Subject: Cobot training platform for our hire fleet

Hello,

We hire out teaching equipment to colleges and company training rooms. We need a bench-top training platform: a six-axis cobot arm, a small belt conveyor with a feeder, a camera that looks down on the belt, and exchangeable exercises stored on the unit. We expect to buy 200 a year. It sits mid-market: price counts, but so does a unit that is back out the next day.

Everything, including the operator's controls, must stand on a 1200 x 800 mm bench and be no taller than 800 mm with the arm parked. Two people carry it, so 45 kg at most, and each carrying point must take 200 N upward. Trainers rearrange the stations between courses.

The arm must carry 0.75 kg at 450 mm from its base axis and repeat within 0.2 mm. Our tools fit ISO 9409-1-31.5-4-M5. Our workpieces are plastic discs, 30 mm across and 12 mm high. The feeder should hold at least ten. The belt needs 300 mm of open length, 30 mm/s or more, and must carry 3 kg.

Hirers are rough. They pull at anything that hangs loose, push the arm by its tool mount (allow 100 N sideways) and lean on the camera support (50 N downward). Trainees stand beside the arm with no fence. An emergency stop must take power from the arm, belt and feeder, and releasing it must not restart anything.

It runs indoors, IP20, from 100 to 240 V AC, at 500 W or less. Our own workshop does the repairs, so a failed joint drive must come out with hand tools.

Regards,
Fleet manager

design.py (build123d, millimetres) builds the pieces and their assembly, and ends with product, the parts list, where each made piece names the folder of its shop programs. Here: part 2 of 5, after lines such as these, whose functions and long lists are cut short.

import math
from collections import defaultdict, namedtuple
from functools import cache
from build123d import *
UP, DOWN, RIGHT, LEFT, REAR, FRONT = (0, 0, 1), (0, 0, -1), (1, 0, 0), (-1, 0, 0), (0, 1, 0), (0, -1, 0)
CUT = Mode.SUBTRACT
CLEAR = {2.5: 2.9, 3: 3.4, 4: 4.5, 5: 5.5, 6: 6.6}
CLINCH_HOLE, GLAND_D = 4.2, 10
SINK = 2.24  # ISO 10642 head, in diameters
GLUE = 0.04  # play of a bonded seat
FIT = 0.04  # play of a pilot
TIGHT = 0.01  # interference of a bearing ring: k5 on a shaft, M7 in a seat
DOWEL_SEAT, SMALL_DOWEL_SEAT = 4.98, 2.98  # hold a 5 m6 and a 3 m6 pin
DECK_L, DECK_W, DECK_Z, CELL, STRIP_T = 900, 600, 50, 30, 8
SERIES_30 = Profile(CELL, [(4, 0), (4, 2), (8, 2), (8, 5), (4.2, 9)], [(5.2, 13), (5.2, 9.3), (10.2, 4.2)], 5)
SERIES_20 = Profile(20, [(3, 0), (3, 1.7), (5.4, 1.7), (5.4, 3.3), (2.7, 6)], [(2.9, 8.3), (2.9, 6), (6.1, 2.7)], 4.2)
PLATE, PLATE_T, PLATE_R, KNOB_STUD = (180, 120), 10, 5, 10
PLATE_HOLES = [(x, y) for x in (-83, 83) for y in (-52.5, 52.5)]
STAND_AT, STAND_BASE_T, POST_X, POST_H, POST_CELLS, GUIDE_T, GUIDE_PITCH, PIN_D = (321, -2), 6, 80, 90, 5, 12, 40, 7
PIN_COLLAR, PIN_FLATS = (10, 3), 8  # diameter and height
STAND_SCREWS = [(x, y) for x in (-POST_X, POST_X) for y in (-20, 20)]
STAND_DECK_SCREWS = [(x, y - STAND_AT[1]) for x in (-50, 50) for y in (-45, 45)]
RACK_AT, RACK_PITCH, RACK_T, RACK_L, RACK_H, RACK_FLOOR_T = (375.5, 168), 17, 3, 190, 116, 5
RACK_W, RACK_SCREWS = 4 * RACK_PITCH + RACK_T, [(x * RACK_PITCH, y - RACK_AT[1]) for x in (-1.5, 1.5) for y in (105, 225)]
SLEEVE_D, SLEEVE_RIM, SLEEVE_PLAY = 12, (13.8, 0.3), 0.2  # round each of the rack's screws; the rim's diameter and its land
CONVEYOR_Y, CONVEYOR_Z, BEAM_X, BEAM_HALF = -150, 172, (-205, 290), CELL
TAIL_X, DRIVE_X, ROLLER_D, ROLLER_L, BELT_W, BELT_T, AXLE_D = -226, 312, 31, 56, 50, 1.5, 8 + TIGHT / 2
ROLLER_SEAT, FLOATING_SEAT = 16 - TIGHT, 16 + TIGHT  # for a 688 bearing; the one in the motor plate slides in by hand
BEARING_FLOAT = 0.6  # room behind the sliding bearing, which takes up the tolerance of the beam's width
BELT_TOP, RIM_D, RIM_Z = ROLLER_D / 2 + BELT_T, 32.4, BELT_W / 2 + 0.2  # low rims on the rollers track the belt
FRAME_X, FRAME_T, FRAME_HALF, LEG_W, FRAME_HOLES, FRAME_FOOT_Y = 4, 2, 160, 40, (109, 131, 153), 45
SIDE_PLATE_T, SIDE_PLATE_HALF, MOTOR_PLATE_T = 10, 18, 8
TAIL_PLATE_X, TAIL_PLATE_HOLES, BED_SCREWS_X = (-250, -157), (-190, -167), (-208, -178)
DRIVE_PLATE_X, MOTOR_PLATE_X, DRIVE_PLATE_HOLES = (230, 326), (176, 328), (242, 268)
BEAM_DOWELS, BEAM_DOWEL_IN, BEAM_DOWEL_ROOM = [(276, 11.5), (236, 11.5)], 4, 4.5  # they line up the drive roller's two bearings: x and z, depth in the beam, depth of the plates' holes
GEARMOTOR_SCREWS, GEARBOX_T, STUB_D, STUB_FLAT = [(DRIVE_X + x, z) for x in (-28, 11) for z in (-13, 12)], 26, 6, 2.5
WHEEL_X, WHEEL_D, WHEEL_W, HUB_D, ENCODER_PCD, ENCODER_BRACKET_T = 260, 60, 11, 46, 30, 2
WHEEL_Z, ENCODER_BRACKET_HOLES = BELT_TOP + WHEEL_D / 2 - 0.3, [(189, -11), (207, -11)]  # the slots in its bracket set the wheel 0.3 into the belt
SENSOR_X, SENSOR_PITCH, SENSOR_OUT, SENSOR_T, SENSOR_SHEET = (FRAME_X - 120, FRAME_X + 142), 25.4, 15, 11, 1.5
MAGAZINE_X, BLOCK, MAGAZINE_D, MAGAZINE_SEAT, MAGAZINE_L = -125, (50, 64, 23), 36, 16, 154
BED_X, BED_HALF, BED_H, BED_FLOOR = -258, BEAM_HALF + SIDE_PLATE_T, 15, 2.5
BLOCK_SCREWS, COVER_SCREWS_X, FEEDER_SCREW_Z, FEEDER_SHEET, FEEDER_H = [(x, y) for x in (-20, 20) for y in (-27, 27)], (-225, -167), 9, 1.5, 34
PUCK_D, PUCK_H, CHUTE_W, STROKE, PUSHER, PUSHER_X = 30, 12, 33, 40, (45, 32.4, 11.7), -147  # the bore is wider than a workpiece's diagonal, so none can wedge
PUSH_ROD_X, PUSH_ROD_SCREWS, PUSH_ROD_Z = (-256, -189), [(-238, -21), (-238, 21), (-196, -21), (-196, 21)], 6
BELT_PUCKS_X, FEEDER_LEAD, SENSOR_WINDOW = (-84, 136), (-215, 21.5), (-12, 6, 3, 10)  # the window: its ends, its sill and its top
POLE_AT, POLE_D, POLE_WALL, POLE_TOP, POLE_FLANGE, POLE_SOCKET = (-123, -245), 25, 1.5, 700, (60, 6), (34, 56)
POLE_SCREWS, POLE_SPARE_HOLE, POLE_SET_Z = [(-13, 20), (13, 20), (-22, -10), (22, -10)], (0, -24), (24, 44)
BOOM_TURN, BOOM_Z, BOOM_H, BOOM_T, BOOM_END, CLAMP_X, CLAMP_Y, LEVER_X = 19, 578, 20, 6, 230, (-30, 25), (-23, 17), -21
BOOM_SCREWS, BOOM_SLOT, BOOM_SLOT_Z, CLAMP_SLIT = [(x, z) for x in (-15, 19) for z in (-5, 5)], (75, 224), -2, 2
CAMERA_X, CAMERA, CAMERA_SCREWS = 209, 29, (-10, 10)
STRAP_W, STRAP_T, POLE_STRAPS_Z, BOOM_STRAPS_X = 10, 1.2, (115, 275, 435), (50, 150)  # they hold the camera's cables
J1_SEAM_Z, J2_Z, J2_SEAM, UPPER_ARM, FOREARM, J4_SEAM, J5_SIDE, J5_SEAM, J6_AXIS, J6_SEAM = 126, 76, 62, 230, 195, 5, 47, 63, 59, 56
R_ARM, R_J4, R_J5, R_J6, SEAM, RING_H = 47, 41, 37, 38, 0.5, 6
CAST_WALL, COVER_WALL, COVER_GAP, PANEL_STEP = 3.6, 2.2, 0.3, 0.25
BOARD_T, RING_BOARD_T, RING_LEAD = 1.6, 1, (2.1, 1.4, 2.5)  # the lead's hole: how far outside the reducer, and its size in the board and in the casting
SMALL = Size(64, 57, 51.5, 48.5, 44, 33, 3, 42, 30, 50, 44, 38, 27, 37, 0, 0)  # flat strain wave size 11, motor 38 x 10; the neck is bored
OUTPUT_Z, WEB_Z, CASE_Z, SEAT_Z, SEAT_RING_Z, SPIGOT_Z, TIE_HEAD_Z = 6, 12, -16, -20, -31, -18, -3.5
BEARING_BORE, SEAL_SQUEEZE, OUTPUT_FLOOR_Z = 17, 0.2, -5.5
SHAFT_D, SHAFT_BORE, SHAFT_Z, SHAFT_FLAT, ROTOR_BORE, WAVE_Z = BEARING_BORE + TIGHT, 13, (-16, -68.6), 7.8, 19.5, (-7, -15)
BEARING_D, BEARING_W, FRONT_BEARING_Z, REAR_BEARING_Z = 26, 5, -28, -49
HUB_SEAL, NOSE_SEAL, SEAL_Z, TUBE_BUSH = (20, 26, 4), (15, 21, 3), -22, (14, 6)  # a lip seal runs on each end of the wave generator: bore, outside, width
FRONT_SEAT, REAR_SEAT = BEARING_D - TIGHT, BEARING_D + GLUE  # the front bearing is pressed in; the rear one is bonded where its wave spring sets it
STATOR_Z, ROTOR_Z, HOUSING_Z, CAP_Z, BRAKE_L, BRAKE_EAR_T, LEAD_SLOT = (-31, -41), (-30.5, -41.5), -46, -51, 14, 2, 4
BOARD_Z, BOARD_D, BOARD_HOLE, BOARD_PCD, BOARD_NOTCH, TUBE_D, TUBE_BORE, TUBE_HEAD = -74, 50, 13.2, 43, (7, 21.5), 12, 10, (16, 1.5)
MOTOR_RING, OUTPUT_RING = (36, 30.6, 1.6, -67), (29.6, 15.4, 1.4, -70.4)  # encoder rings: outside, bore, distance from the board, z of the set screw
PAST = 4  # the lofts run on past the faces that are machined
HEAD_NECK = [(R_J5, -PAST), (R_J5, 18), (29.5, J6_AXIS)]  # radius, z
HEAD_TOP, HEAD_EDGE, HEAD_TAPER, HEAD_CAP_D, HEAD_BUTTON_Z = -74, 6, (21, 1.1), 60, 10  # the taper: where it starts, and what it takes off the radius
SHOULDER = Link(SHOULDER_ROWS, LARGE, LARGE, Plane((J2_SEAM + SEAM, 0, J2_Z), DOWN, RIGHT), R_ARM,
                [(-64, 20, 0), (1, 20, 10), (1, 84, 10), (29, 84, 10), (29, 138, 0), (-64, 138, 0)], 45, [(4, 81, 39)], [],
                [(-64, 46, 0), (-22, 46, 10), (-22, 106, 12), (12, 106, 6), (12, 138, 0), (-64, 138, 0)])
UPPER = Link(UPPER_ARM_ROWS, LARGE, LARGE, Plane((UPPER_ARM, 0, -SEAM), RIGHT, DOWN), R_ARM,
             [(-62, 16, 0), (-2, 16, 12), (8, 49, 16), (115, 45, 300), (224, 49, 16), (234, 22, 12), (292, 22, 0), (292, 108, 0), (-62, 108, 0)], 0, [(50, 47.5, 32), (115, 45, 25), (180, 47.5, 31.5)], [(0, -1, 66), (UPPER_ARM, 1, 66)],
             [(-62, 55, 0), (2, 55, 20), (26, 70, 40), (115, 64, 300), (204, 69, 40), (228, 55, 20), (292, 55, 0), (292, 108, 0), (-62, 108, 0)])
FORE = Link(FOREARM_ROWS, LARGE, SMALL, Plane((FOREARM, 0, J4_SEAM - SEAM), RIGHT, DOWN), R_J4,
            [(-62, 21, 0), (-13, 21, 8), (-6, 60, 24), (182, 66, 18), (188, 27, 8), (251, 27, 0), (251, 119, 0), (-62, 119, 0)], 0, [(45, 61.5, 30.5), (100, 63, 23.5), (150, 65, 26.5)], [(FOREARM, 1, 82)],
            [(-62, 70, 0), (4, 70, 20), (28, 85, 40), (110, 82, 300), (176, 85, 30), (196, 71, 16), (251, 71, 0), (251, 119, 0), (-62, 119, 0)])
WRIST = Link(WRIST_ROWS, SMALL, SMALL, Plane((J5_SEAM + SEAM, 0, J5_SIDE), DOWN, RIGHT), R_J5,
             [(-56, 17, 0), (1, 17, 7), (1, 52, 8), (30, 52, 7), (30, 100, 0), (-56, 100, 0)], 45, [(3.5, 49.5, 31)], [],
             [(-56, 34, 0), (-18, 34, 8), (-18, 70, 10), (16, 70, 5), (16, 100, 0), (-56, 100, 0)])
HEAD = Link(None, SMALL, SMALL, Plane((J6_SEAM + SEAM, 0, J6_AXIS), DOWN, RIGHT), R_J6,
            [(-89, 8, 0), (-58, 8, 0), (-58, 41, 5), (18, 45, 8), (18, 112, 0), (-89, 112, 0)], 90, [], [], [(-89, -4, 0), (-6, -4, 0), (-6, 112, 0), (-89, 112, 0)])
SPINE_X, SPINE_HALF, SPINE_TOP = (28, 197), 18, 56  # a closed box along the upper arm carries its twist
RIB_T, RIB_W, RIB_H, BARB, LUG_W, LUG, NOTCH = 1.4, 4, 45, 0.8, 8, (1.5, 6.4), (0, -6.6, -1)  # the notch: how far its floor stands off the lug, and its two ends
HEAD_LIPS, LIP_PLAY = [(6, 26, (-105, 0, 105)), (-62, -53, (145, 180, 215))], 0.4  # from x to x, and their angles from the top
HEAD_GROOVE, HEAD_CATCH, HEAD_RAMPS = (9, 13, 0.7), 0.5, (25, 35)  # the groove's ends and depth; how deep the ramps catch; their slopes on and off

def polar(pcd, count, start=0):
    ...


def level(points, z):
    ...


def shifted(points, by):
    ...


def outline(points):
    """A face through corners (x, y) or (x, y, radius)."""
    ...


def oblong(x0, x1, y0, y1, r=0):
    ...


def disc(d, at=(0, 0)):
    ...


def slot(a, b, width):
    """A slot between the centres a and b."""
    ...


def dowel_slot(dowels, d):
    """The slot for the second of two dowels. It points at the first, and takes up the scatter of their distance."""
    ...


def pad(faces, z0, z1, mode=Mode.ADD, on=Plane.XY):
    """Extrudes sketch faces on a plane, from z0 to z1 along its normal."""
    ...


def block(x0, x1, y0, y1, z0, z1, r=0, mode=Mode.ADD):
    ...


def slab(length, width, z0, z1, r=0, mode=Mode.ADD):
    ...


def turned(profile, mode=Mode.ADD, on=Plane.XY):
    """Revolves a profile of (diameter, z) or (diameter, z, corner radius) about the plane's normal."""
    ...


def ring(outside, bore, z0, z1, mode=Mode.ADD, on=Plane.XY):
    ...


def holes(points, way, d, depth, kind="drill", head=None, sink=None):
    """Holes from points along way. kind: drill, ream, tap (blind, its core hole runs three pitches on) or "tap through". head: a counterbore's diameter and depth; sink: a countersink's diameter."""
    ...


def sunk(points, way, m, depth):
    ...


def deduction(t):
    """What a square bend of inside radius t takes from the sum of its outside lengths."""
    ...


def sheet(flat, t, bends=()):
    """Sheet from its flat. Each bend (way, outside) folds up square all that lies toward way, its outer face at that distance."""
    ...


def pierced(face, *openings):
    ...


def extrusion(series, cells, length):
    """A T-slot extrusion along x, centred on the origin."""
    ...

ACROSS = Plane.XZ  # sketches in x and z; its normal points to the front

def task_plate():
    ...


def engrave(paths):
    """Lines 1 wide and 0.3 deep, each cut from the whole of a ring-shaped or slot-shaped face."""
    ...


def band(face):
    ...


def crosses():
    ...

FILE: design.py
@cache
def make_path_plate():
    track = [(-70, 32, 1), (-39, 32, 1), (-39, 25, 1), (76, 25, 20), (76, -18, 20), (48, -18, 1), (48, 7, 1), (-54, 7, 1), (-54, -4, 1), (44, -4, 1), (44, -24, 1), (-22, -24, 1), (-22, -36, 11), (-55, -36, 15), (-55, -15, 1), (-70, -15, 1)]
    with BuildPart() as part:
        task_plate()
        engrave([band(outline(track)), band(disc(38, (11, -26))), *crosses()])
    return part.part


@cache
def make_inspection_plate():
    with BuildPart() as part:
        task_plate()
        slab(150, 92, PLATE_T - 4, PLATE_T, 5.5, CUT)
        engrave(crosses())
    return part.part


@cache
def make_phone_plate():
    with BuildPart() as part:
        task_plate()
        slab(120, 60, PLATE_T - 3, PLATE_T, 9, CUT)
        block(-41, 35, -25, 25, PLATE_T - 4.5, PLATE_T, 2.5, CUT)
        nests = [oblong(x - 6, x + 6, y - 6, y + 6, 2.5) for x in (-28, 22) for y in (-15, 15)] + [disc(13, (-4, -15)), outline([(x - 4, y + 15, 2.5) for x, y in polar(15, 5, 90)]), disc(10)]
        pad(nests, PLATE_T - 7, PLATE_T, CUT)
        pad([slot((-51, -7), (-51, 7), 8), slot((52, -6), (52, 6), 5)], PLATE_T - 4.5, PLATE_T, CUT)
    return part.part


@cache
def make_plate_knob():
    with BuildPart() as part:
        turned([(0, -KNOB_STUD), (3, -KNOB_STUD), (4, 0.5 - KNOB_STUD), (4, -1.6), (3, -1.6), (3, 0), (6, 0), (6, 13), (12.5, 23, 8), (4, 33), (0, 33)])
    return part.part


@cache
def make_guide_plate():
    rows = [GUIDE_PITCH * k for k in (-1, 0, 1)]
    with BuildPart() as part:
        slab(*PLATE, 0, GUIDE_T, PLATE_R)
        pad([oblong(x * GUIDE_PITCH - 15.5, x * GUIDE_PITCH + 15.5, y - 11.5, y + 11.5, 3.5) for x in (-1.5, -0.5) for y in rows], GUIDE_T - 4, GUIDE_T, CUT)
        pad([disc(PUCK_D + 2, (x * GUIDE_PITCH, y)) for x in (0.5, 1.5) for y in rows], GUIDE_T - 4, GUIDE_T, CUT)
        holes(level(STAND_SCREWS, GUIDE_T), DOWN, CLEAR[5], GUIDE_T, head=(9.5, 5.5))
        holes(level(PLATE_HOLES, GUIDE_T), DOWN, 5, GUIDE_T, "tap through")
    return part.part


@cache
def make_locating_pin():
    collar, height = PIN_COLLAR
    with BuildPart() as part:
        turned([(0, -9), (4, -9), (5, -8.5), (5, -1.8), (3.8, -1.8), (3.8, 0), (collar, 0), (collar, height), (PIN_D, height), (PIN_D, 17), (4, 21), (0, 21)])
        pad([oblong(-collar, collar, s * PIN_FLATS / 2, s * collar) for s in (-1, 1)], 0, height, CUT)
    return part.part


@cache
def make_stand_post():
    with BuildPart() as part:
        extrusion(SERIES_20, POST_CELLS, POST_H)
        for end in (-1, 1):
            holes([(end * POST_H / 2, y, 0) for _, y in STAND_SCREWS[:2]], (-end, 0, 0), 5, 12, "tap")
    return part.part


@cache
def make_stand_base():
    with BuildPart() as part:
        sheet(pierced(oblong(-90, 90, -56, 56, 4), oblong(-40, 40, -38, 38, 8), *(disc(6, p) for p in STAND_DECK_SCREWS)), STAND_BASE_T)
        sunk(level(STAND_SCREWS, 0), UP, 5, STAND_BASE_T)
    return part.part


@cache
def make_rack_floor():
    rim, land = SLEEVE_RIM
    with BuildPart() as part:
        sheet(oblong(-RACK_W / 2, RACK_W / 2, -RACK_L / 2, RACK_L / 2), RACK_FLOOR_T)
        holes(level(RACK_SCREWS, RACK_FLOOR_T), DOWN, SLEEVE_D + SLEEVE_PLAY, RACK_FLOOR_T, sink=rim + 2 * land)
    return part.part


@cache
def make_rack_sleeve():
    """It carries its screw's force down to the deck, past the plastic floor, which its coned rim holds."""
    (rim, land), top, head = SLEEVE_RIM, RACK_FLOOR_T, SINK * 5
    with BuildPart() as part:
        turned([(CLEAR[5], 0), (SLEEVE_D, 0), (SLEEVE_D, top - land - (rim - SLEEVE_D) / 2), (rim, top - land), (rim, top), (head, top), (CLEAR[5], top - (head - CLEAR[5]) / 2)])
    return part.part


@cache
def make_rack_panel(length):
    with BuildPart() as part:
        sheet(oblong(-length / 2, length / 2, 0, RACK_H), RACK_T)
    return part.part


# ---------------------------------------------------------------- conveyor

@cache
def make_conveyor_beam():
    with BuildPart() as part:
        extrusion(SERIES_30, 2, BEAM_X[1] - BEAM_X[0])
        for s in (-1, 1):
            holes([(x - sum(BEAM_X) / 2, s * BEAM_HALF, z) for x, z in BEAM_DOWELS], (0, -s, 0), SMALL_DOWEL_SEAT, BEAM_DOWEL_IN, "ream")
    return part.part


@cache
def make_side_frame():
    """Its flat lies in x and y, y upward from the beam's centre line; the feet fold to +z."""
    floor = CONVEYOR_Z - DECK_Z
    foot = lambda out: -(floor + out - deduction(FRAME_T))
    half = [(100, -9, 3), (100, 10, 6), (FRAME_HALF, 10, 4), (FRAME_HALF, foot(27), 16), (FRAME_HALF - LEG_W, foot(27), 16), (FRAME_HALF - LEG_W, -50, 3)]
    with BuildPart() as part:
        screws = [disc(CLEAR[5], (s * x, 0)) for x in FRAME_HOLES for s in (-1, 1)]
        feet = [slot((s * (FRAME_HALF - LEG_W / 2), foot(14)), (s * (FRAME_HALF - LEG_W / 2), foot(19)), CLEAR[5]) for s in (-1, 1)]
        sheet(pierced(outline(half + [(-x, y, r) for x, y, r in half[::-1]]), *screws, *feet), FRAME_T, [(FRONT, floor)])
    return part.part


@cache
def make_tail_plate():
    """This and the two plates at the drive end lie in x and y, y upward."""
    mid = SIDE_PLATE_T / 2
    with BuildPart() as part:
        block(*TAIL_PLATE_X, -SIDE_PLATE_HALF, SIDE_PLATE_HALF, 0, SIDE_PLATE_T, 2)
        pad(oblong(TAIL_X - 12, TAIL_X + 10, -AXLE_D / 2 - 0.05, AXLE_D / 2 + 0.05, 2.5), 0, SIDE_PLATE_T, CUT)
        holes([(x, 0, SIDE_PLATE_T) for x in TAIL_PLATE_HOLES], DOWN, CLEAR[5], SIDE_PLATE_T)
        holes([(TAIL_PLATE_X[0], 0, mid)], RIGHT, CLEAR[3], TAIL_X - 12 - TAIL_PLATE_X[0])
        holes([(x, SIDE_PLATE_HALF, mid) for x in BED_SCREWS_X], FRONT, 4, 9, "tap")
    return part.part


@cache
def make_drive_plate():
    with BuildPart() as part:
        block(*DRIVE_PLATE_X, -SIDE_PLATE_HALF, SIDE_PLATE_HALF + 4, 0, SIDE_PLATE_T, 2)
        holes([(DRIVE_X, 0, SIDE_PLATE_T)], DOWN, ROLLER_SEAT, BEARING_W, "bore", sink=17)
        holes([(DRIVE_X, 0, SIDE_PLATE_T)], DOWN, 13, SIDE_PLATE_T)
        sunk([(x, 0, 0) for x in DRIVE_PLATE_HOLES], UP, 5, SIDE_PLATE_T)
        holes(level(BEAM_DOWELS[:1], SIDE_PLATE_T), DOWN, 3, BEAM_DOWEL_ROOM, "ream")
        pad(dowel_slot(BEAM_DOWELS, 3), SIDE_PLATE_T - BEAM_DOWEL_ROOM, SIDE_PLATE_T, CUT)
    return part.part


@cache
def make_motor_plate():
    with BuildPart() as part:
        block(*MOTOR_PLATE_X, -SIDE_PLATE_HALF, SIDE_PLATE_HALF - 1, 0, MOTOR_PLATE_T, 2)
        holes([(DRIVE_X, 0, 0)], UP, FLOATING_SEAT, BEARING_W + BEARING_FLOAT, "bore", sink=17)
        holes([(DRIVE_X, 0, 0)], UP, 13, MOTOR_PLATE_T)
        holes(level(BEAM_DOWELS[:1], 0), UP, 3, BEAM_DOWEL_ROOM, "ream")
        pad(dowel_slot(BEAM_DOWELS, 3), 0, BEAM_DOWEL_ROOM, CUT)
        sunk([(x, 0, MOTOR_PLATE_T) for x in DRIVE_PLATE_HOLES], DOWN, 5, MOTOR_PLATE_T)
        holes(level(GEARMOTOR_SCREWS, MOTOR_PLATE_T), DOWN, 3, MOTOR_PLATE_T, "tap through")
        holes(level(ENCODER_BRACKET_HOLES, MOTOR_PLATE_T), DOWN, 4, MOTOR_PLATE_T, "tap through")
    return part.part


STUB_Z = (BEAM_HALF + MOTOR_PLATE_T - 1, BEAM_HALF + MOTOR_PLATE_T + 16)


@cache
def make_drive_roller():
    half, journal = ROLLER_L / 2, BEAM_HALF + BEARING_W
    with BuildPart() as part:
        turned([(0, -journal - 1), (AXLE_D - 1, -journal - 1), (AXLE_D, -journal - 0.5), (AXLE_D, -BEAM_HALF), (10, -BEAM_HALF), (10, -half), (RIM_D - 1, -half), (RIM_D, 0.5 - half), (RIM_D, -RIM_Z), (ROLLER_D, -RIM_Z),
                (ROLLER_D, RIM_Z), (RIM_D, RIM_Z), (RIM_D, half - 0.5), (RIM_D - 1, half), (10, half), (10, BEAM_HALF), (AXLE_D, BEAM_HALF), (AXLE_D, journal + 0.5), (STUB_D, journal + 1.5), (STUB_D, STUB_Z[1] - 0.5), (STUB_D - 1, STUB_Z[1]), (0, STUB_Z[1])])
        block(STUB_FLAT, STUB_D, -STUB_D, STUB_D, *STUB_Z, mode=CUT)
    return part.part


@cache
def make_tail_roller():
    half = ROLLER_L / 2
    end = [(13, half - BEARING_W), (ROLLER_SEAT, half - BEARING_W), (ROLLER_SEAT, half - 0.5), (17, half), (RIM_D - 1, half), (RIM_D, half - 0.5), (RIM_D, RIM_Z), (ROLLER_D, RIM_Z)]
    with BuildPart() as part:
        turned(end + [(d, -z) for d, z in end[::-1]])
    return part.part


@cache
def make_tail_axle():
    end = [(10, ROLLER_L / 2 - BEARING_W), (AXLE_D, ROLLER_L / 2 - BEARING_W), (AXLE_D, BED_HALF - 0.5), (AXLE_D - 1, BED_HALF), (0, BED_HALF)]
    with BuildPart() as part:
        turned(end + [(d, -z) for d, z in end[::-1]])
        holes([(-AXLE_D / 2, 0, s * (BEAM_HALF + SIDE_PLATE_T / 2)) for s in (-1, 1)], RIGHT, 3, AXLE_D, "tap through")
    return part.part


@cache
def make_belt():
    with BuildPart() as part:
        pad(pierced(slot((TAIL_X, 0), (DRIVE_X, 0), 2 * BELT_TOP), slot((TAIL_X, 0), (DRIVE_X, 0), ROLLER_D)), -BELT_W / 2, BELT_W / 2, on=ACROSS)
    return part.part


@cache
def make_slider_tape():
    """It carries the belt on the beam, also under the measuring wheel."""
    with BuildPart() as part:
        block(*BEAM_X, -BELT_W / 2, BELT_W / 2, CELL / 2, ROLLER_D / 2)
    return part.part


def flatted(d, flat):
    return pierced(disc(d), oblong(flat, d, -d, d))


@cache
def make_gearmotor():
    """Its origin lies on the hollow output, in the mounting face; y is upward."""
    with BuildPart() as part:
        block(-35, 17, -19, 18, 0, GEARBOX_T, 3)
        pad([disc(20), disc(9, (-13, 7)), disc(8, (-13, -4)), disc(8, (-22, -5))], GEARBOX_T, GEARBOX_T + 2)
        turned([(0, 35), (26, 35), (26, 38), (28, 38), (28, 86), (29, 86), (29, 91, 2), (10, 91), (10, 93), (0, 93)], on=Plane((0, -4, 16.5), z_dir=LEFT))
        turned([(0, 0), (12.2, 0), (12.2, 8), (15.2, 8), (15.2, 14.2), (12.2, 14.2), (12.2, 20), (0, 20)], CUT)
        holes(level(shifted(GEARMOTOR_SCREWS, (-DRIVE_X, 0)), GEARBOX_T), DOWN, CLEAR[3], GEARBOX_T, head=(6, 3))
    return part.part


@cache
def make_gearmotor_output():
    with BuildPart() as part:
        turned([(0, 0.2), (12, 0.2), (12, 8.1), (15, 8.1), (15, 14.1), (12, 14.1), (12, 19.5), (0, 19.5)])
        pad(flatted(STUB_D + FIT, STUB_FLAT + FIT / 2), 0, 18, CUT)
    return part.part


@cache
def make_encoder_bracket():
    with BuildPart() as part:
        flat = outline([(180, -19, 3), (216, -19, 3), (216, WHEEL_Z - 19, 5), (WHEEL_X + 20, WHEEL_Z - 19, 12), (WHEEL_X + 20, WHEEL_Z + 20, 12), (180, WHEEL_Z + 20, 18)])
        screws = [disc(CLEAR[3], p) for p in shifted(polar(ENCODER_PCD, 3, 60), (WHEEL_X, WHEEL_Z))] + [slot((x, z - 1.5), (x, z + 1.5), CLEAR[4]) for x, z in ENCODER_BRACKET_HOLES]
        sheet(pierced(flat, disc(20.3, (WHEEL_X, WHEEL_Z)), *screws), ENCODER_BRACKET_T)
    return part.part


@cache
def make_belt_encoder():
    with BuildPart() as part:
        turned([(6.1, -3), (20, -3), (20, 0), (38, 0), (38, 40, 1.5), (0, 40), (0, 12), (9.1, 12), (9.1, 6), (6.1, 6)])
        turned([(0, 18), (8, 18), (8, 22), (5, 27), (0, 27)], on=Plane((0, 0, 24), z_dir=LEFT))  # the lead's outlet
        holes(level(polar(ENCODER_PCD, 3, 60), 0), UP, 3, 7, "tap through")
    return part.part


@cache
def make_belt_encoder_shaft():
    with BuildPart() as part:
        turned([(0, -22), (5, -22), (STUB_D - 0.02, -21.5), (STUB_D - 0.02, 6.1), (9, 6.1), (9, 11.9), (0, 11.9)])
        block(STUB_FLAT, STUB_D, -STUB_D, STUB_D, -22, -6, mode=CUT)
    return part.part


HUB_L, HUB_SCREW_Z = 20, 15.5


@cache
def make_wheel_hub():
    with BuildPart() as part:
        turned([(STUB_D, 0), (HUB_D - 1, 0), (HUB_D, 0.5), (HUB_D, WHEEL_W), (20, WHEEL_W), (20, HUB_L - 0.5), (19, HUB_L), (STUB_D, HUB_L)])
        holes([(10, 0, HUB_SCREW_Z)], LEFT, 3, 7.5, "tap through")
    return part.part


@cache
def make_wheel_tyre():
    with BuildPart() as part:
        turned([(HUB_D + GLUE, 0), (WHEEL_D, 0, 1), (WHEEL_D, WHEEL_W, 1), (HUB_D + GLUE, WHEEL_W)])
    return part.part


@cache
def make_sensor_bracket():
    """Its flat lies against the side frame, y upward; the shelf folds to +z."""
    pitch, shelf = FRAME_HOLES[1] - FRAME_HOLES[0], SIDE_PLATE_HALF - deduction(SENSOR_SHEET)
    with BuildPart() as part:
        nuts = [disc(CLINCH_HOLE, (s * SENSOR_PITCH / 2, shelf + SENSOR_OUT)) for s in (-1, 1)]
        sheet(pierced(oblong(-19, 19, -8, shelf + 22, 2), *nuts, *(disc(CLEAR[5], (s * pitch / 2, 0)) for s in (-1, 1))), SENSOR_SHEET, [(REAR, SIDE_PLATE_HALF)])
    return part.part


@cache
def make_part_sensor():
    """It looks to +y; its origin lies between its screws."""
    with BuildPart() as part:
        block(-16, 16, -6, 14, 0, SENSOR_T, 1.5)
        pad([disc(3.4, (y, SENSOR_T / 2)) for y in (3.6, 7.6)] + [disc(2, (11, SENSOR_T / 2 + z)) for z in (-2.5, 2.5)], 16, 16.8, on=Plane.YZ)  # trimmers and lamps
        block(*SENSOR_WINDOW[:2], 13.4, 14, *SENSOR_WINDOW[2:], mode=CUT)
        holes([(s * SENSOR_PITCH / 2, 0, SENSOR_T) for s in (-1, 1)], DOWN, CLEAR[3], SENSOR_T, head=(5.8, 3))
    return part.part


def sensor_slot():
    """The sensor's whole window looks through it at the lowest workpiece, which drops to the floor when the pusher is back."""
    x0, x1, z0, z1 = SENSOR_WINDOW
    return oblong(SENSOR_X[0] + x0 - 1, SENSOR_X[0] + x1 + 1, z0, z1, 2.2)


@cache
def make_feeder_bed(window=True):
    """Its underside lies on the tail plates."""
    step, end, half = MAGAZINE_X - BLOCK[0] / 2 - 1, MAGAZINE_X + BLOCK[0] / 2, BLOCK[1] / 2
    side = [(BED_X, BED_HALF, 2), (step - 6, BED_HALF, 2), (step - 6, half, 5.5), (end, half, 2)]
    with BuildPart() as part:
        pad(outline(side + [(x, -y, r) for x, y, r in side[::-1]]), 0, BED_H)
        block(BED_X, end, -CHUTE_W / 2, CHUTE_W / 2, BED_FLOOR, BED_H, mode=CUT)
        holes([(x, s * (BEAM_HALF + SIDE_PLATE_T / 2), BED_H) for x in BED_SCREWS_X for s in (-1, 1)], DOWN, CLEAR[4], BED_H, head=(7.5, 6))
        holes(level(shifted(BLOCK_SCREWS, (MAGAZINE_X, 0)) + PUSH_ROD_SCREWS, BED_H), DOWN, 3, 8, "tap")
        for s in (-1, 1):
            holes([(x, s * BED_HALF, FEEDER_SCREW_Z) for x in COVER_SCREWS_X], (0, -s, 0), 4, 8, "tap")
        if window:
            pad(sensor_slot(), CHUTE_W / 2, half, CUT, ACROSS)
    return part.part


@cache
def make_magazine_block():
    length, width, height = BLOCK
    with BuildPart() as part:
        slab(length, width, 0, height, 2)
        pad([oblong(x - 5.5 * math.copysign(1, x), 2 * x, y - 5.5 * math.copysign(1, y), 2 * y, 4.5) for x, y in BLOCK_SCREWS], height - 5, height, CUT)
        pad(disc(MAGAZINE_D + 0.4), height - MAGAZINE_SEAT, height, CUT)
        pad(disc(CHUTE_W), 0, height, CUT)
        holes(level(BLOCK_SCREWS, height - 5), DOWN, CLEAR[3], height - 5)
    return part.part


@cache
def make_magazine_tube():
    with BuildPart() as part:
        ring(MAGAZINE_D, CHUTE_W, 0, MAGAZINE_L)
    return part.part


@cache
def make_workpiece():
    with BuildPart() as part:
        turned([(0, 0), (PUCK_D - 1.2, 0), (PUCK_D, 0.6), (PUCK_D, PUCK_H - 0.6), (PUCK_D - 1.2, PUCK_H), (0, PUCK_H)])
    return part.part


@cache
def make_pusher():
    length, width, height = PUSHER
    with BuildPart() as part:
        block(0, length, -width / 2, width / 2, 0, height, 2)
        holes([(0, 0, PUSH_ROD_Z)], RIGHT, 4, 11, "tap")
    return part.part

@cache
def make_push_rod_case():
    """Rests on the rails of the feeder bed, just clear of its floor."""
    rails = BED_H - BED_FLOOR
    with BuildPart() as part:
        block(*PUSH_ROD_X, -8, 8, 0.3, rails)
        block(*PUSH_ROD_X, -26, 26, rails, rails + 2, 3)
        block(PUSH_ROD_X[0], PUSH_ROD_X[1] - 12, -10, 10, rails + 2, rails + 15, 3)
        turned([(0, PUSH_ROD_X[0] + 10), (8.1, PUSH_ROD_X[0] + 10), (8.1, PUSH_ROD_X[1] - 12), (6.1, PUSH_ROD_X[1] - 12), (6.1, PUSH_ROD_X[1]), (0, PUSH_ROD_X[1])], CUT, Plane((0, 0, PUSH_ROD_Z), z_dir=RIGHT))
        holes(level(PUSH_ROD_SCREWS, rails + 2), DOWN, CLEAR[3], 2)
    return part.part


@cache
def make_push_rod():
    tail = PUSH_ROD_X[1] - 12
    with BuildPart() as part:
        turned([(0, tail - 5), (8, tail - 5), (8, tail), (6, tail), (6, PUSHER_X), (4, PUSHER_X), (4, PUSHER_X + 9), (0, PUSHER_X + 9)], on=Plane((0, 0, PUSH_ROD_Z), z_dir=RIGHT))
    return part.part


@cache
def make_feeder_cover():
    """Lies on its top, as it is bent."""
    t, less = FEEDER_SHEET, deduction(FEEDER_SHEET)
    back, b, end = -BED_X + 2 * t, BED_HALF + t, MAGAZINE_X - BLOCK[0] / 2 - 0.5
    side = lambda z: b + FEEDER_H - z - less
    half = [(end, side(0), 1), (2 * t + 0.5 - back, side(0), 1), (2 * t + 0.5 - back, b - 2 * t - 0.5), (less - back - FEEDER_H, b - 2 * t - 0.5, 1)]
    with BuildPart() as part:
        screws = [disc(CLEAR[4], (x, s * side(FEEDER_SCREW_Z))) for x in COVER_SCREWS_X for s in (-1, 1)]
        sheet(pierced(outline(half + [(x, -y, *r) for x, y, *r in half[::-1]]), *screws, disc(8, (FEEDER_LEAD[0], -side(FEEDER_LEAD[1])))), t, [(LEFT, back), (REAR, b), (FRONT, b)])
    return part.part


# ---------------------------------------------------------------- camera stand

@cache
def make_pole_foot():
    (flange, t), (socket, height) = POLE_FLANGE, POLE_SOCKET
    with BuildPart() as part:
        turned([(18, 0), (flange, 0), (flange, t - 0.5), (flange - 1, t), (socket, t), (socket, height - 1), (socket - 2, height), (POLE_D + 1.2, height), (POLE_D + 0.2, height - 0.5), (POLE_D + 0.2, t), (18, t)])
        holes(level([*POLE_SCREWS, POLE_SPARE_HOLE], t), DOWN, CLEAR[5], t)
        holes([(0, socket / 2, z) for z in POLE_SET_Z], FRONT, 4, 5, "tap through")
    return part.part


@cache
def make_pole():
    with BuildPart() as part:
        ring(POLE_D, POLE_D - 2 * POLE_WALL, 0, POLE_TOP - DECK_Z - POLE_FLANGE[1])
    return part.part


@cache
def make_pole_clamp(slit=CLAMP_SLIT):
    with BuildPart() as part:
        block(*CLAMP_X, *CLAMP_Y, -BOOM_H / 2, BOOM_H / 2, 1.5)
        pad(disc(POLE_D + 0.1), -BOOM_H / 2, BOOM_H / 2, CUT)
        if slit:
            block(CLAMP_X[0], 0, -slit / 2, slit / 2, -BOOM_H / 2, BOOM_H / 2, mode=CUT)
        holes([(LEVER_X, CLAMP_Y[0], 0)], REAR, CLEAR[5], -CLAMP_Y[0])
        holes([(LEVER_X, CLAMP_Y[1], 0)], FRONT, 5, CLAMP_Y[1] - CLAMP_SLIT / 2, "tap through")
        holes([(x, CLAMP_Y[1], z) for x, z in BOOM_SCREWS], FRONT, 4, 10, "tap")
    return part.part


@cache
def make_clamp_lever():
    """Its origin is the face that bears on the clamp; the handle hangs toward -y."""
    with BuildPart() as part:
        turned([(0, -35), (5, -35), (5, 0), (10, 0), (10, 5), (13, 7), (13, 19), (8, 21), (8, 24), (0, 24)])
        turned([(0, 0), (8, 0), (7, 46, 3), (0, 46)], on=Plane((0, 0, 14), z_dir=(0, -math.cos(math.radians(15)), math.sin(math.radians(15)))))
    return part.part


@cache
def make_boom():
    with BuildPart() as part:
        block(CLAMP_X[0], BOOM_END, -BOOM_H / 2, BOOM_H / 2, 0, BOOM_T, 1)
        pad(slot((BOOM_SLOT[0], BOOM_SLOT_Z), (BOOM_SLOT[1], BOOM_SLOT_Z), 3.6), 0, BOOM_T, CUT)
        holes(level(BOOM_SCREWS, BOOM_T), DOWN, CLEAR[4], BOOM_T)
    return part.part


@cache
def make_pole_strap():
    """Drawn closed round the pole and the camera's two cables."""
    with BuildPart() as part:
        pad(disc(POLE_D + 0.1 + 2 * STRAP_T), 0, STRAP_W)
        block(-3.2 - STRAP_T, 6.2 + STRAP_T, 0, 16.4 + STRAP_T, 0, STRAP_W)
        pad(disc(POLE_D + 0.1), 0, STRAP_W, CUT)
        block(-3.2, 6.2, 0, 16.4, 0, STRAP_W, mode=CUT)
    return part.part


@cache
def make_boom_strap():
    """Drawn closed round the boom and the cables on its back."""
    front, back, half = CLAMP_Y[1] - GLUE / 2, CLAMP_Y[1] + BOOM_T + 5.9, BOOM_H / 2 + GLUE / 2
    with BuildPart() as part:
        pad(pierced(oblong(front - STRAP_T, back + STRAP_T, -half - STRAP_T, half + STRAP_T, 1), oblong(front, back, -half, half)), 0, STRAP_W, on=Plane.YZ)
    return part.part


@cache
def make_camera():
    """Its origin lies between its screws, in the face on the boom; it looks down."""
    with BuildPart() as part:
        block(-CAMERA / 2, CAMERA / 2, -CAMERA, 0, -21, 9, 1.5)
        holes([(0, -CAMERA / 2, -21)], UP, 25.4, 5)  # C-mount
        holes([(x, 0, 0) for x in CAMERA_SCREWS], FRONT, 3, 5.5, "tap through")
    return part.part


@cache
def make_lens():
    with BuildPart() as part:
        turned([(0, 4), (25.4, 4), (25.4, 0), (28, 0), (28, -18), (27.4, -18.5), (28, -19), (28, -34), (27.4, -34.5), (28, -35), (28, -50), (24, -50), (22, -46), (0, -47)])
    return part.part


# ---------------------------------------------------------------- joint cartridges

def case_holes(size):
    return polar(size.pcd, 6)


def output_holes(size):
    return polar(size.output_pcd, 6, 30)


def dowel_hole(size):
    return [(-size.output_pcd / 2, 0)]


def tie_holes(size):
    """Two screws hold reducer and motor together as one module."""
    return polar(size.pcd, 2, 30)


@cache
def make_reducer_case(size):
    """Circular spline and outer race of the crossed roller bearing."""
    out, cup, end = size.output + 0.1, size.wave + 3.6, SPIGOT_Z - size.deeper
    with BuildPart() as part:
        turned([(size.case - FIT, 0), (size.case - FIT, CASE_Z), (size.spigot - FIT, CASE_Z), (size.spigot - FIT, end), (cup, end), (cup, -7.2), (out, -7.2), (out, -6), (out + 5, -3.5), (out, -1), (out, 0)])
        holes(level(case_holes(size), 0), DOWN, CLEAR[3], -CASE_Z)
        holes(level(tie_holes(size), 0), DOWN, CLEAR[2.5], -CASE_Z, head=(4.8, -TIE_HEAD_Z))
    return part.part


@cache
def make_reducer_output(size):
    """Flexspline and inner race, with the output face and the seat of the inner seal."""
    out, (head, sunk_by), (nose, seal, width) = size.output - FIT, TUBE_HEAD, NOSE_SEAL
    rim, floor = WAVE_Z[1] - size.deeper, OUTPUT_FLOOR_Z
    with BuildPart() as part:
        turned([(head + 0.2, OUTPUT_Z), (out - 1, OUTPUT_Z), (out, OUTPUT_Z - 0.5), (out, -1), (out + 5, -3.5), (out, -6), (out, -7), (size.wave + 3, -7), (size.wave + 3, rim), (size.wave + 0.4, rim), (size.wave + 0.4, floor),
                (seal + 0.6, floor), (seal, floor + 0.3), (seal, floor + width), (nose + 2, floor + width), (nose + 2, floor + width + 0.7), (TUBE_D + GLUE, floor + width + 0.7), (TUBE_D + GLUE, OUTPUT_Z - sunk_by), (head + 0.2, OUTPUT_Z - sunk_by)])
        holes(level(output_holes(size), OUTPUT_Z), DOWN, size.screw, 9, "tap through")
        holes(level(dowel_hole(size), OUTPUT_Z), DOWN, 3, 5, "ream")
    return part.part


@cache
def make_wave_generator(size):
    """The hollow-shaft kind, with a bore of 13 through its cam. Nose and hub run in seals; the rotor shaft ends in the hub, behind the cam."""
    nose, hub, tip = NOSE_SEAL[0], HUB_SEAL[0], OUTPUT_FLOOR_Z + NOSE_SEAL[2]
    front, rear, floor, end = (z - size.deeper for z in (*WAVE_Z, SHAFT_Z[0], SEAL_Z - 0.6))
    with BuildPart() as part:
        turned([(SHAFT_BORE, tip), (nose - 1, tip), (nose, tip - 0.8), (nose, front), (size.wave, front), (size.wave, rear), (hub, rear), (hub, end + 0.8), (hub - 1, end), (SHAFT_BORE, end)])
        pad(flatted(SHAFT_D + GLUE, SHAFT_FLAT + GLUE / 2), end, floor, CUT)
    return part.part


@cache
def make_motor_housing(size):
    floor, seal, bearing_z, stator = (z - size.deeper for z in (SPIGOT_Z - 0.2, SEAL_Z, FRONT_BEARING_Z, STATOR_Z[0]))
    end, seal_d = HOUSING_Z - size.deeper - size.longer, HUB_SEAL[1]
    with BuildPart() as part:
        turned([(size.case - 0.2, CASE_Z), (size.case - 0.2, SEAT_Z + 0.5), (size.case - 1.2, SEAT_Z), (size.body, SEAT_Z), (size.body, end), (size.stator + 0.8, end), (size.stator, end + 0.4),
                (size.stator, stator), (size.stator - 2, stator), (size.stator - 2, bearing_z), (BEARING_D + 0.8, bearing_z), (FRONT_SEAT, bearing_z + 0.4), (FRONT_SEAT, bearing_z + BEARING_W),
                (seal_d - 2.5, bearing_z + BEARING_W), (seal_d - 2.5, seal), (seal_d, seal), (seal_d, floor - 0.4), (seal_d + 0.8, floor), (size.spigot, floor),
                (size.spigot, CASE_Z - 0.8), (size.spigot + 2.8, CASE_Z - 0.8), (size.spigot + 2.8, CASE_Z)])
        holes(level(case_holes(size), CASE_Z), DOWN, CLEAR[3], CASE_Z - SEAT_Z)
        holes(level(tie_holes(size), CASE_Z), DOWN, 2.5, CASE_Z - SEAT_Z, "tap through")
        holes(level(polar(size.cap_pcd, 3, 60), end), UP, 2.5, 6, "tap")
    return part.part


@cache
def make_o_ring(bore):
    with BuildPart() as part:
        Torus(bore / 2 + 0.5, 0.5)
    return part.part


@cache
def make_shaft_seal(bore, outside, width):
    """Its open side, which faces the grease, is up."""
    rim, lip = outside + SEAL_SQUEEZE, bore - SEAL_SQUEEZE
    with BuildPart() as part:
        turned([(rim, 0), (rim, width), (outside - 1.6, width), (outside - 1.6, 1), (bore + 2, 1), (bore + 1.6, width - 0.4), (lip, width - 0.6), (lip, width - 1.2), (bore + 1.4, 0)])
    return part.part


@cache
def make_stator(size):
    """Iron stack with twelve coils."""
    front, rear = STATOR_Z[0], STATOR_Z[1] - size.longer
    with BuildPart() as part:
        ring(size.stator - GLUE, size.gap, rear, front)
        coil = oblong(size.gap / 2 + 0.6, size.stator / 2 - 1.8, -size.gap / 9, size.gap / 9)
        pad([coil.rotate(Axis.Z, 30 * k + 15) for k in range(12)], rear - 2.5, front + 2.5)
    return part.part


@cache
def make_rotor(size):
    with BuildPart() as part:
        ring(size.gap - 0.8, ROTOR_BORE + GLUE, ROTOR_Z[1] - size.longer, ROTOR_Z[0])
    return part.part


def shaft_flats(longer):
    """For the wave generator, and for brake and encoder ring: each flat's shoulder and its free end."""
    return [(FRONT_BEARING_Z + BEARING_W, SHAFT_Z[0]), (CAP_Z + 0.5 - longer, SHAFT_Z[1] - longer)]


@cache
def make_rotor_shaft(longer):
    front, rear, shoulder = SHAFT_Z[0], SHAFT_Z[1] - longer, REAR_BEARING_Z + BEARING_W - longer
    seat, depth = TUBE_BUSH[0] - 2 * TIGHT, TUBE_BUSH[1]
    with BuildPart() as part:
        turned([(SHAFT_BORE, front), (SHAFT_D - 0.8, front), (SHAFT_D, front - 0.4), (SHAFT_D, FRONT_BEARING_Z), (ROTOR_BORE, FRONT_BEARING_Z), (ROTOR_BORE, FRONT_BEARING_Z - 1), (22, FRONT_BEARING_Z - 1), (22, ROTOR_Z[0]),
                (ROTOR_BORE, ROTOR_Z[0]), (ROTOR_BORE, shoulder + 0.3), (ROTOR_BORE - 0.6, shoulder), (SHAFT_D, shoulder), (SHAFT_D, rear + 0.4), (SHAFT_D - 0.8, rear), (seat + 0.6, rear), (seat, rear + 0.3), (seat, rear + depth), (SHAFT_BORE, rear + depth)])
        for span in shaft_flats(longer):
            block(SHAFT_FLAT, SHAFT_D, -SHAFT_D, SHAFT_D, *sorted(span), mode=CUT)
    return part.part


@cache
def make_tube_bush():
    """It centres the free end of the wire tube, and with it the output's encoder ring."""
    with BuildPart() as part:
        ring(TUBE_BUSH[0], TUBE_D + 0.05, SHAFT_Z[1], SHAFT_Z[1] + TUBE_BUSH[1])
    return part.part


@cache
def make_wave_spring():
    with BuildPart() as part:
        ring(BEARING_D - 0.4, 21.5, 0, 0.5)
    return part.part


def lead_slot(size):
    """The motor's leads are laid into it from the rim."""
    return (0, size.stator / 2 - 1.5), (0, size.body / 2 + 1)


@cache
def make_end_cap(size):
    top = REAR_BEARING_Z + BEARING_W
    with BuildPart() as part:
        turned([(size.stator - FIT - 0.8, top), (size.stator - FIT, top - 0.4), (size.stator - FIT, HOUSING_Z), (size.body, HOUSING_Z), (size.body, CAP_Z + 0.4), (size.body - 0.8, CAP_Z), (21.5, CAP_Z),
                (21.5, REAR_BEARING_Z - 0.5), (REAR_SEAT, REAR_BEARING_Z - 0.5), (REAR_SEAT, top - 0.4), (BEARING_D + 0.8, top)])
        pad(slot(*lead_slot(size), LEAD_SLOT), CAP_Z, top, CUT)
        holes(level(polar(size.cap_pcd, 3, 60), CAP_Z), UP, CLEAR[2.5], HOUSING_Z - CAP_Z)
        holes(level(polar(BOARD_PCD, 3), CAP_Z), UP, 2.5, HOUSING_Z - CAP_Z if size == SMALL else top - CAP_Z, "tap through")
    return part.part


def brake_disc_d(size):
    return min(size.brake - 6, BOARD_PCD - 7)


@cache
def make_brake(size):
    """Mounting plate, armature and magnet body, with notches in the rim for the spacers that hold it."""
    end = CAP_Z - BRAKE_L
    with BuildPart() as part:
        ring(size.brake, 21, end, CAP_Z)
        ring(size.brake, size.brake - 1.6, CAP_Z - 5.6, CAP_Z - 5.3, CUT)
        pad([slot((x, y), (2 * x, 2 * y), 5.6) for x, y in polar(BOARD_PCD, 3)], end, CAP_Z, CUT)
        pad([slot((0.75 * x, 0.75 * y), (x, y), 6.5) for x, y in polar(BOARD_PCD, 3)], CAP_Z - BRAKE_EAR_T, CAP_Z)
        ring(brake_disc_d(size) + 0.6, 20, CAP_Z - BRAKE_EAR_T - 1.7, CAP_Z - BRAKE_EAR_T, CUT)
        holes(level(polar(BOARD_PCD, 3), CAP_Z), DOWN, CLEAR[2.5], BRAKE_EAR_T)
    return part.part


@cache
def make_brake_disc(size):
    with BuildPart() as part:
        ring(20.4, 0, CAP_Z - 7, CAP_Z - 0.5)
        ring(brake_disc_d(size), 0, CAP_Z - BRAKE_EAR_T - 1.6, CAP_Z - BRAKE_EAR_T - 0.1)
        pad(flatted(SHAFT_D + FIT, SHAFT_FLAT + FIT / 2), CAP_Z - 7, CAP_Z, CUT)
    return part.part


@cache
def make_motor_magnet():
    """A steel cup whose rim carries the track. The key for the inner ring's set screw goes through that rim."""
    outside, bore, gap, screw = MOTOR_RING
    with BuildPart() as part:
        ring(outside, 0, BOARD_Z + gap, CAP_Z - BRAKE_L - 0.4)
        ring(bore, 0, BOARD_Z, SHAFT_Z[1], CUT)
        pad(flatted(SHAFT_D + FIT, SHAFT_FLAT + FIT / 2), SHAFT_Z[1], CAP_Z, CUT)
        holes([(-outside / 2, 0, screw)], RIGHT, 2, outside / 2, "tap through")
        holes([(-outside / 2, 0, OUTPUT_RING[3])], RIGHT, 2.4, outside / 2)
    return part.part


@cache
def make_output_magnet():
    """A steel hub whose face carries the two tracks."""
    outside, bore, gap, screw = OUTPUT_RING
    face = BOARD_Z + gap
    with BuildPart() as part:
        turned([(TUBE_D + FIT, SHAFT_Z[1] - 0.4), (outside, SHAFT_Z[1] - 0.4), (outside, face), (bore, face), (bore, face + 0.8), (TUBE_D + FIT, face + 0.8)])
        holes([(-outside / 2, 0, screw)], RIGHT, 2, outside / 2, "tap through")
    return part.part


@cache
def make_wire_tube(longer):
    """It reaches through the drive board, and both its mouths are rounded for the leads."""
    head, t = TUBE_HEAD
    end = BOARD_Z - BOARD_T - 0.4 - longer
    with BuildPart() as part:
        turned([(head, OUTPUT_Z), (head, OUTPUT_Z - t), (TUBE_D, OUTPUT_Z - t), (TUBE_D, end + 0.3), (TUBE_D - 0.4, end), (TUBE_BORE, end, 0.6), (TUBE_BORE, OUTPUT_Z, 1.5)])
    return part.part


@cache
def make_drive_board():
    """The leads of motor and brake come up through the notch in its rim."""
    width, r = BOARD_NOTCH
    with BuildPart() as part:
        ring(BOARD_D, BOARD_HOLE, 0, BOARD_T)
        block(-width / 2, width / 2, -BOARD_D, -r, 0, BOARD_T, 1.5, CUT)
        holes(level(polar(BOARD_PCD, 3), BOARD_T), DOWN, 2.7, BOARD_T)
    return part.part


@cache
def make_tool_board():
    with BuildPart() as part:
        ring(BOARD_D, 0, 0, BOARD_T)
        holes(level(polar(BOARD_PCD, 3), BOARD_T), DOWN, 2.7, BOARD_T)
    return part.part


@cache
def make_light_ring(radius, size):
    with BuildPart() as part:
        turned([(2 * radius - 2.6, 0), (2 * radius, 0), (2 * radius, RING_H), (size.case + 0.4, RING_H), (size.case + 0.4, RING_H - 2), (2 * radius - 2.6, RING_H - 2)])
    return part.part


@cache
def make_ring_board(radius, size):
    with BuildPart() as part:
        ring(2 * radius - 3, size.case + 0.6, 0, RING_BOARD_T)
        holes([(0, size.case / 2 + RING_LEAD[0], RING_BOARD_T)], DOWN, RING_LEAD[1], RING_BOARD_T)
    return part.part


# ---------------------------------------------------------------- links and covers

def eased(rows):
    """Rows at even steps, on curves that pass through the given ones and never overshoot them."""
    steps = [math.dist(a[:2], b[:2]) + math.dist(a[2:4], b[2:4]) for a, b in zip(rows, rows[1:])]
    rates = [[(v - u) / h for u, v in zip(a, b)] for a, b, h in zip(rows, rows[1:], steps)]
    slopes = [rates[0], *([2 * p * q / (p + q) if p * q > 0 else 0 for p, q in zip(a, b)] for a, b in zip(rates, rates[1:])), rates[-1]]
    out, count = [], 2 * len(steps) + 4
    for i in range(count + 1):
        s, k = i * sum(steps) / count, 0
        while k < len(steps) - 1 and s > steps[k]:
            s, k = s - steps[k], k + 1
        t, h = s / steps[k], steps[k]
        out.append([(1 + 2 * t) * (1 - t) ** 2 * a + t * (1 - t) ** 2 * h * p + t * t * (3 - 2 * t) * b + t * t * (t - 1) * h * q for a, b, p, q in zip(rows[k], rows[k + 1], slopes[k], slopes[k + 1])])
    return out


def half_sections(inner, outer, half, fullness, widest=0.5):
    """The two halves of one section, which meet in the parting plane y = 0."""
    mid, turns = inner + (outer - inner) * widest, [k * math.pi / 12 for k in range(13)]
    reach = [(abs(math.cos(t)) ** fullness + abs(math.sin(t)) ** fullness) ** (-1 / fullness) for t in turns]
    point = lambda c, s: mid + (outer - mid if c > 0 else mid - inner) * c + Vector(0, half * s, 0)
    return [Edge.make_spline([point(side * r * math.cos(t), side * r * math.sin(t)) for t, r in zip(turns, reach)],
                             [Vector(0, way * side * half * math.pi / 12, 0) for way in (1, -1)], parameters=list(range(13)), scale=False) for side in (1, -1)]


def limb(rows, wall):
    """A smooth body through sections that fan round its bends, or the room so far inside it."""
    rows = eased(rows)
    cuts = []
    for k, row in enumerate(rows):
        a, b = rows[max(k - 1, 0)], rows[min(k + 1, len(rows) - 1)]
        inner, outer = (Vector(row[i], 0, row[i + 1]) + Vector(a[i + 1] - b[i + 1], 0, b[i] - a[i]).normalized() * way * wall for i, way in ((0, 1), (2, -1)))
        cuts.append(half_sections(inner, outer, row[4] - wall, *row[5:]))
    sides = [Shell.make_loft([Wire([cut[k]]) for cut in cuts]).face() for k in (0, 1)]
    return Solid(Shell([*sides, Face(Wire(cuts[0])), Face(Wire(cuts[-1]))]))


def head_body(wall):
    """The second wrist body: the barrel of J6 on a stub along J5."""
    with BuildPart() as part:
        turned([(0, HEAD_TOP + wall), (2 * (R_J6 - HEAD_TAPER[1] - wall), HEAD_TOP + wall, HEAD_EDGE - wall), (2 * (R_J6 - wall), HEAD_TAPER[0]),
                (2 * (R_J6 - wall), J6_SEAM - RING_H + PAST), (0, J6_SEAM - RING_H + PAST)], on=HEAD_AXIS)
        turned([(0, -PAST), *((2 * (r - wall), z) for r, z in HEAD_NECK), (0, J6_AXIS)])
        if wall < 1:
            fillet([e for e in part.edges() if e.geom_type == GeomType.BSPLINE], 6 + wall)
    return part.part.solid()


def skin(link, wall=0):
    return limb(link.rows, wall) if link.rows else head_body(wall)


def cover_zone(link, gap=0, reach=54):
    """All that lies on the white side of the border, drafted from the parting plane."""
    lean = reach * math.tan(math.radians(1.5))

    def border(y, inset):
        points, moved = link.border, []
        for (x0, z0, _), (x, z, r), (x1, z1, _) in zip(points[-1:] + points, points, points[1:] + points):
            a, b = Vector(z0 - z, x - x0).normalized(), Vector(z - z1, x1 - x).normalized()
            step = (a + b) * (inset / (1 + a.dot(b)))
            moved.append((x + step.X, z + step.Y, r and r - math.copysign(inset, a.cross(b).Z)))
        return ACROSS.offset(y).from_local_coords(outline(moved)).outer_wire()
    return Solid.make_loft([border(-reach, gap + lean), border(0, gap), border(reach, gap + lean)], ruled=True)


def seat_face(link):
    """The z, in the frame of the joint that it holds, at which a casting ends."""
    return -SEAM - (RING_H if link is HEAD else 0)


def pull(link):
    return Vector(UP).rotate(Axis.Y, -link.pull)


def clips(link):
    """Each clip's frame, with y toward its wall and z the way that the cover comes off, and the y of its lug."""
    return [(Plane((x, 0, z), Vector(0, s, 0).cross(pull(link)), pull(link)), y) for x, z, y in link.clips for s in (-1, 1)]


HEAD_AXIS = Plane((0, 0, J6_AXIS), UP, RIGHT)


def skirt_r(x):
    """The inside radius of the head's cover."""
    return R_J6 - HEAD_TAPER[1] * (HEAD_TAPER[0] - x) / (HEAD_TAPER[0] - HEAD_TOP) - COVER_WALL


def head_lips():
    lips, edge = [], HEAD_GROOVE[1]
    for x0, x1, angles in HEAD_LIPS:
        r, touch = skirt_r(x0) - LIP_PLAY, skirt_r(edge)
        peak, (on, off) = touch + HEAD_CATCH, (1 / math.tan(math.radians(a)) for a in HEAD_RAMPS)
        crest = edge - HEAD_CATCH * off
        ramp = [(r, edge + (touch - r) * off), (peak, crest), (peak, crest - 0.8), (r, crest - 0.8 - (peak - r) * on)] if x0 < edge < x1 else []
        with BuildPart() as lip:
            turned([(2 * radius, x) for radius, x in [(0, x0), (0, x1), (r, x1), *ramp, (r, x0)]])
            block(r - CAST_WALL, 2 * r, -LUG_W / 2, LUG_W / 2, x0, x1, mode=Mode.INTERSECT)
        lips += [HEAD_AXIS.from_local_coords(lip.solid().rotate(Axis.Z, a)) for a in angles]
    return lips


def link_room(link):
    """The hollow of a link's casting: its inside less web, seat ring and lugs, and the space of the cover."""
    with BuildPart() as part:
        add(skin(link, CAST_WALL))
        ring(2 * R_ARM + 4, 0, -2 * PAST, WEB_Z + 1, CUT)
        for on, y in clips(link):
            pad(oblong(-LUG_W / 2, LUG_W / 2, y, y + 18), -LUG[1], -LUG[0], CUT, on)
        ring(2 * link.radius - 5, 0, SEAT_RING_Z, 2 * PAST, CUT, link.seat)
        add(cover_zone(link))
        if not link.pull:  # where the cover overlaps the seat ring, the ring steps in
            ring(link.holds.case + 4, 0, SEAT_RING_Z, 2 * PAST, CUT, link.seat)
        if link is HEAD:
            add(head_lips(), mode=CUT)
        if link is UPPER:
            pad(pierced(*(oblong(wall - SPINE_HALF, SPINE_HALF - wall, wall, SPINE_TOP - wall, 6 - wall) for wall in (0, CAST_WALL))), *SPINE_X, CUT, Plane.YZ)
        ring(link.holds.cored, 0, SEAT_RING_Z - 1, seat_face(link) + PAST, on=link.seat)
        ring(22, 0, -PAST, WEB_Z + 2)
    return part.part


def seat_profile(size, face):
    return [(0, face + 2 * PAST), (size.case + 1, face + 2 * PAST), (size.case + 1, face), (size.case, face - 0.5), (size.case, SEAT_Z), (0, SEAT_Z)]


def socket_profile(size):
    return [(0, -2 * PAST), (size.case + 1, -2 * PAST), (size.case + 1, 4), (size.output + 1, 4), (size.output, 4.5), (size.output, OUTPUT_Z), (0, OUTPUT_Z)]


def seat(size, on, face, lead=False):
    """The bore that takes a cartridge, and its tapped holes. lead: a way for the wires of a light ring."""
    turned(seat_profile(size, face), CUT, on)
    if size.cored < size.neck:
        ring(size.neck, 0, SEAT_RING_Z - 1, SEAT_Z, CUT, on)
    holes([on.from_local_coords((x, y, SEAT_Z)) for x, y in case_holes(size)], -on.z_dir, 3, 6.5, "tap")
    if lead:
        holes([on.from_local_coords((0, size.case / 2 + RING_LEAD[0], face))], -on.z_dir, RING_LEAD[2], face - SEAT_RING_Z + 3)


def socket(size):
    """The recess that sits on a reducer's output, with its dowel hole."""
    turned(socket_profile(size), CUT)
    holes(level(dowel_hole(size), OUTPUT_Z), UP, SMALL_DOWEL_SEAT, 4, "ream")


@cache
def make_link(name):
    link = LINKS[name]
    with BuildPart() as part:
        add(skin(link))
        add(link_room(link), mode=CUT)
        ring(2 * R_ARM + 8, 0, -2 * PAST, 0, CUT)
        ring(2 * link.radius + 8, 0, seat_face(link), seat_face(link) + 2 * PAST, CUT, link.seat)
        socket(link.carried)
        seat(link.holds, link.seat, seat_face(link), link is HEAD)
        m = link.carried.screw
        holes(level(output_holes(link.carried), OUTPUT_Z), UP, CLEAR[m], WEB_Z - OUTPUT_Z)
        holes(level(output_holes(link.carried), WEB_Z + 1), DOWN, 2 * m + 1, 1, "spot face")
    return part.part


def clip_ribs(link):
    """Drafted ribs that hang from a cover's wall, each with a lead-in."""
    ribs, tip, lean = [], NOTCH[1] - 3.5, RIB_H * math.tan(math.radians(0.6))
    for on, y in clips(link):
        with BuildPart() as rib:
            side = [(y - RIB_W, tip), (y - 0.6, tip), (y + BARB, NOTCH[1] - 0.6), (y + BARB + 0.15, 3), (y + 20, 3), (y + 20, RIB_H), (y - RIB_W - 2 * lean, RIB_H)]
            pad(outline(side), -LUG_W, LUG_W, on=Plane.YZ)
            pad(outline([(-RIB_T / 2, tip), (RIB_T / 2, tip), (RIB_T / 2 + lean, RIB_H), (-RIB_T / 2 - lean, RIB_H)]), -2 * R_ARM, 2 * R_ARM, Mode.INTERSECT, ACROSS)
        ribs.append(on.from_local_coords(rib.solid()))
    return ribs


def louvres(body, x, way, z):
    """Fourteen grooves round one end of a cover; each runs out toward the crown."""
    for k in range(-7, 7):
        out = Vector(way, 0, 0).rotate(Axis.Z, 5 * (k + 0.5))
        low, high = (max((p - Vector(x, 0, h)).dot(out) for p, _ in body.find_intersection_points(Axis((x, 0, h), out))) for h in (z - 6, z + 7))
        on = Plane((x, 0, 0), out, out.cross(Vector(UP)))
        pad(outline([(low - 1.1, z - 6), (low + 2, z - 6), (high + 0.5, z + 9), (high - 0.1, z + 7)]), -0.75, 0.75, CUT, on)


def cap_recess():
    with BuildPart() as part:
        turned([(0, -1), (HEAD_CAP_D + 0.7, -1), (HEAD_CAP_D + 0.6, 1), (HEAD_CAP_D - 5.9, 1), (HEAD_CAP_D - 6, 4), (0, 4)], on=Plane((HEAD_TOP, 0, J6_AXIS), UP, RIGHT))
    return part.part


def cover_outside(link):
    """The skin, with the cover's sunk panel, its louvres and the seat of the head's cap."""
    body = skin(link)
    with BuildPart() as panel:
        pad(outline(link.panel), -2 * R_ARM, 2 * R_ARM, on=ACROSS)
        add(cover_zone(link, -2), mode=Mode.INTERSECT)
        add(skin(link, PANEL_STEP), mode=CUT)
    with BuildPart() as part:
        add(body)
        add(panel.part, mode=CUT)
        for vent in link.vents:
            louvres(body, *vent)
        if link is HEAD:
            add(cap_recess(), mode=CUT)
    return part.part


@cache
def make_cover(name):
    link = LINKS[name]
    with BuildPart() as ribs:
        if link.clips:
            add(clip_ribs(link))
            add(skin(link, COVER_WALL / 2), mode=Mode.INTERSECT)
    with BuildPart() as part:
        add(cover_outside(link))
        add(cover_zone(link, COVER_GAP), mode=Mode.INTERSECT)
        add(skin(link, COVER_WALL), mode=CUT)
        if link is HEAD:
            add(cap_recess(), mode=CUT)
            ring(2 * (skirt_r(HEAD_GROOVE[1]) + HEAD_GROOVE[2]), 0, *HEAD_GROOVE[:2], CUT, HEAD_AXIS)
        else:
            add(ribs.part)
            for on, y in clips(link):
                pad(oblong(-RIB_T, RIB_T, y - NOTCH[0], y + 2), *NOTCH[1:], CUT, on)
    return part.part


LINKS = {"Shoulder": SHOULDER, "Upper arm": UPPER, "Forearm": FORE, "Wrist": WRIST, "Head": HEAD}


@cache
def make_head_cap():
    """Its origin lies on the ledge of the head cover."""
    with BuildPart() as part:
        turned([(0, 2.5), (HEAD_CAP_D - 3, 2.5), (HEAD_CAP_D, 1.5), (HEAD_CAP_D, 0), (HEAD_CAP_D - 6.4, 0), (HEAD_CAP_D - 6.4, -2), (0, -2)])
        pad(slot((0, -HEAD_BUTTON_Z), (0, HEAD_BUTTON_Z), 19), 1.5, 2.5, CUT)
        holes([(0, -HEAD_BUTTON_Z, 1.5)], DOWN, 12.3, 3.5)
    return part.part


# ---------------------------------------------------------------- base and tool

J1_PLANE = Plane.XY.offset(J1_SEAM_Z)
COLUMN_TOP = J1_SEAM_Z - SEAM - RING_H
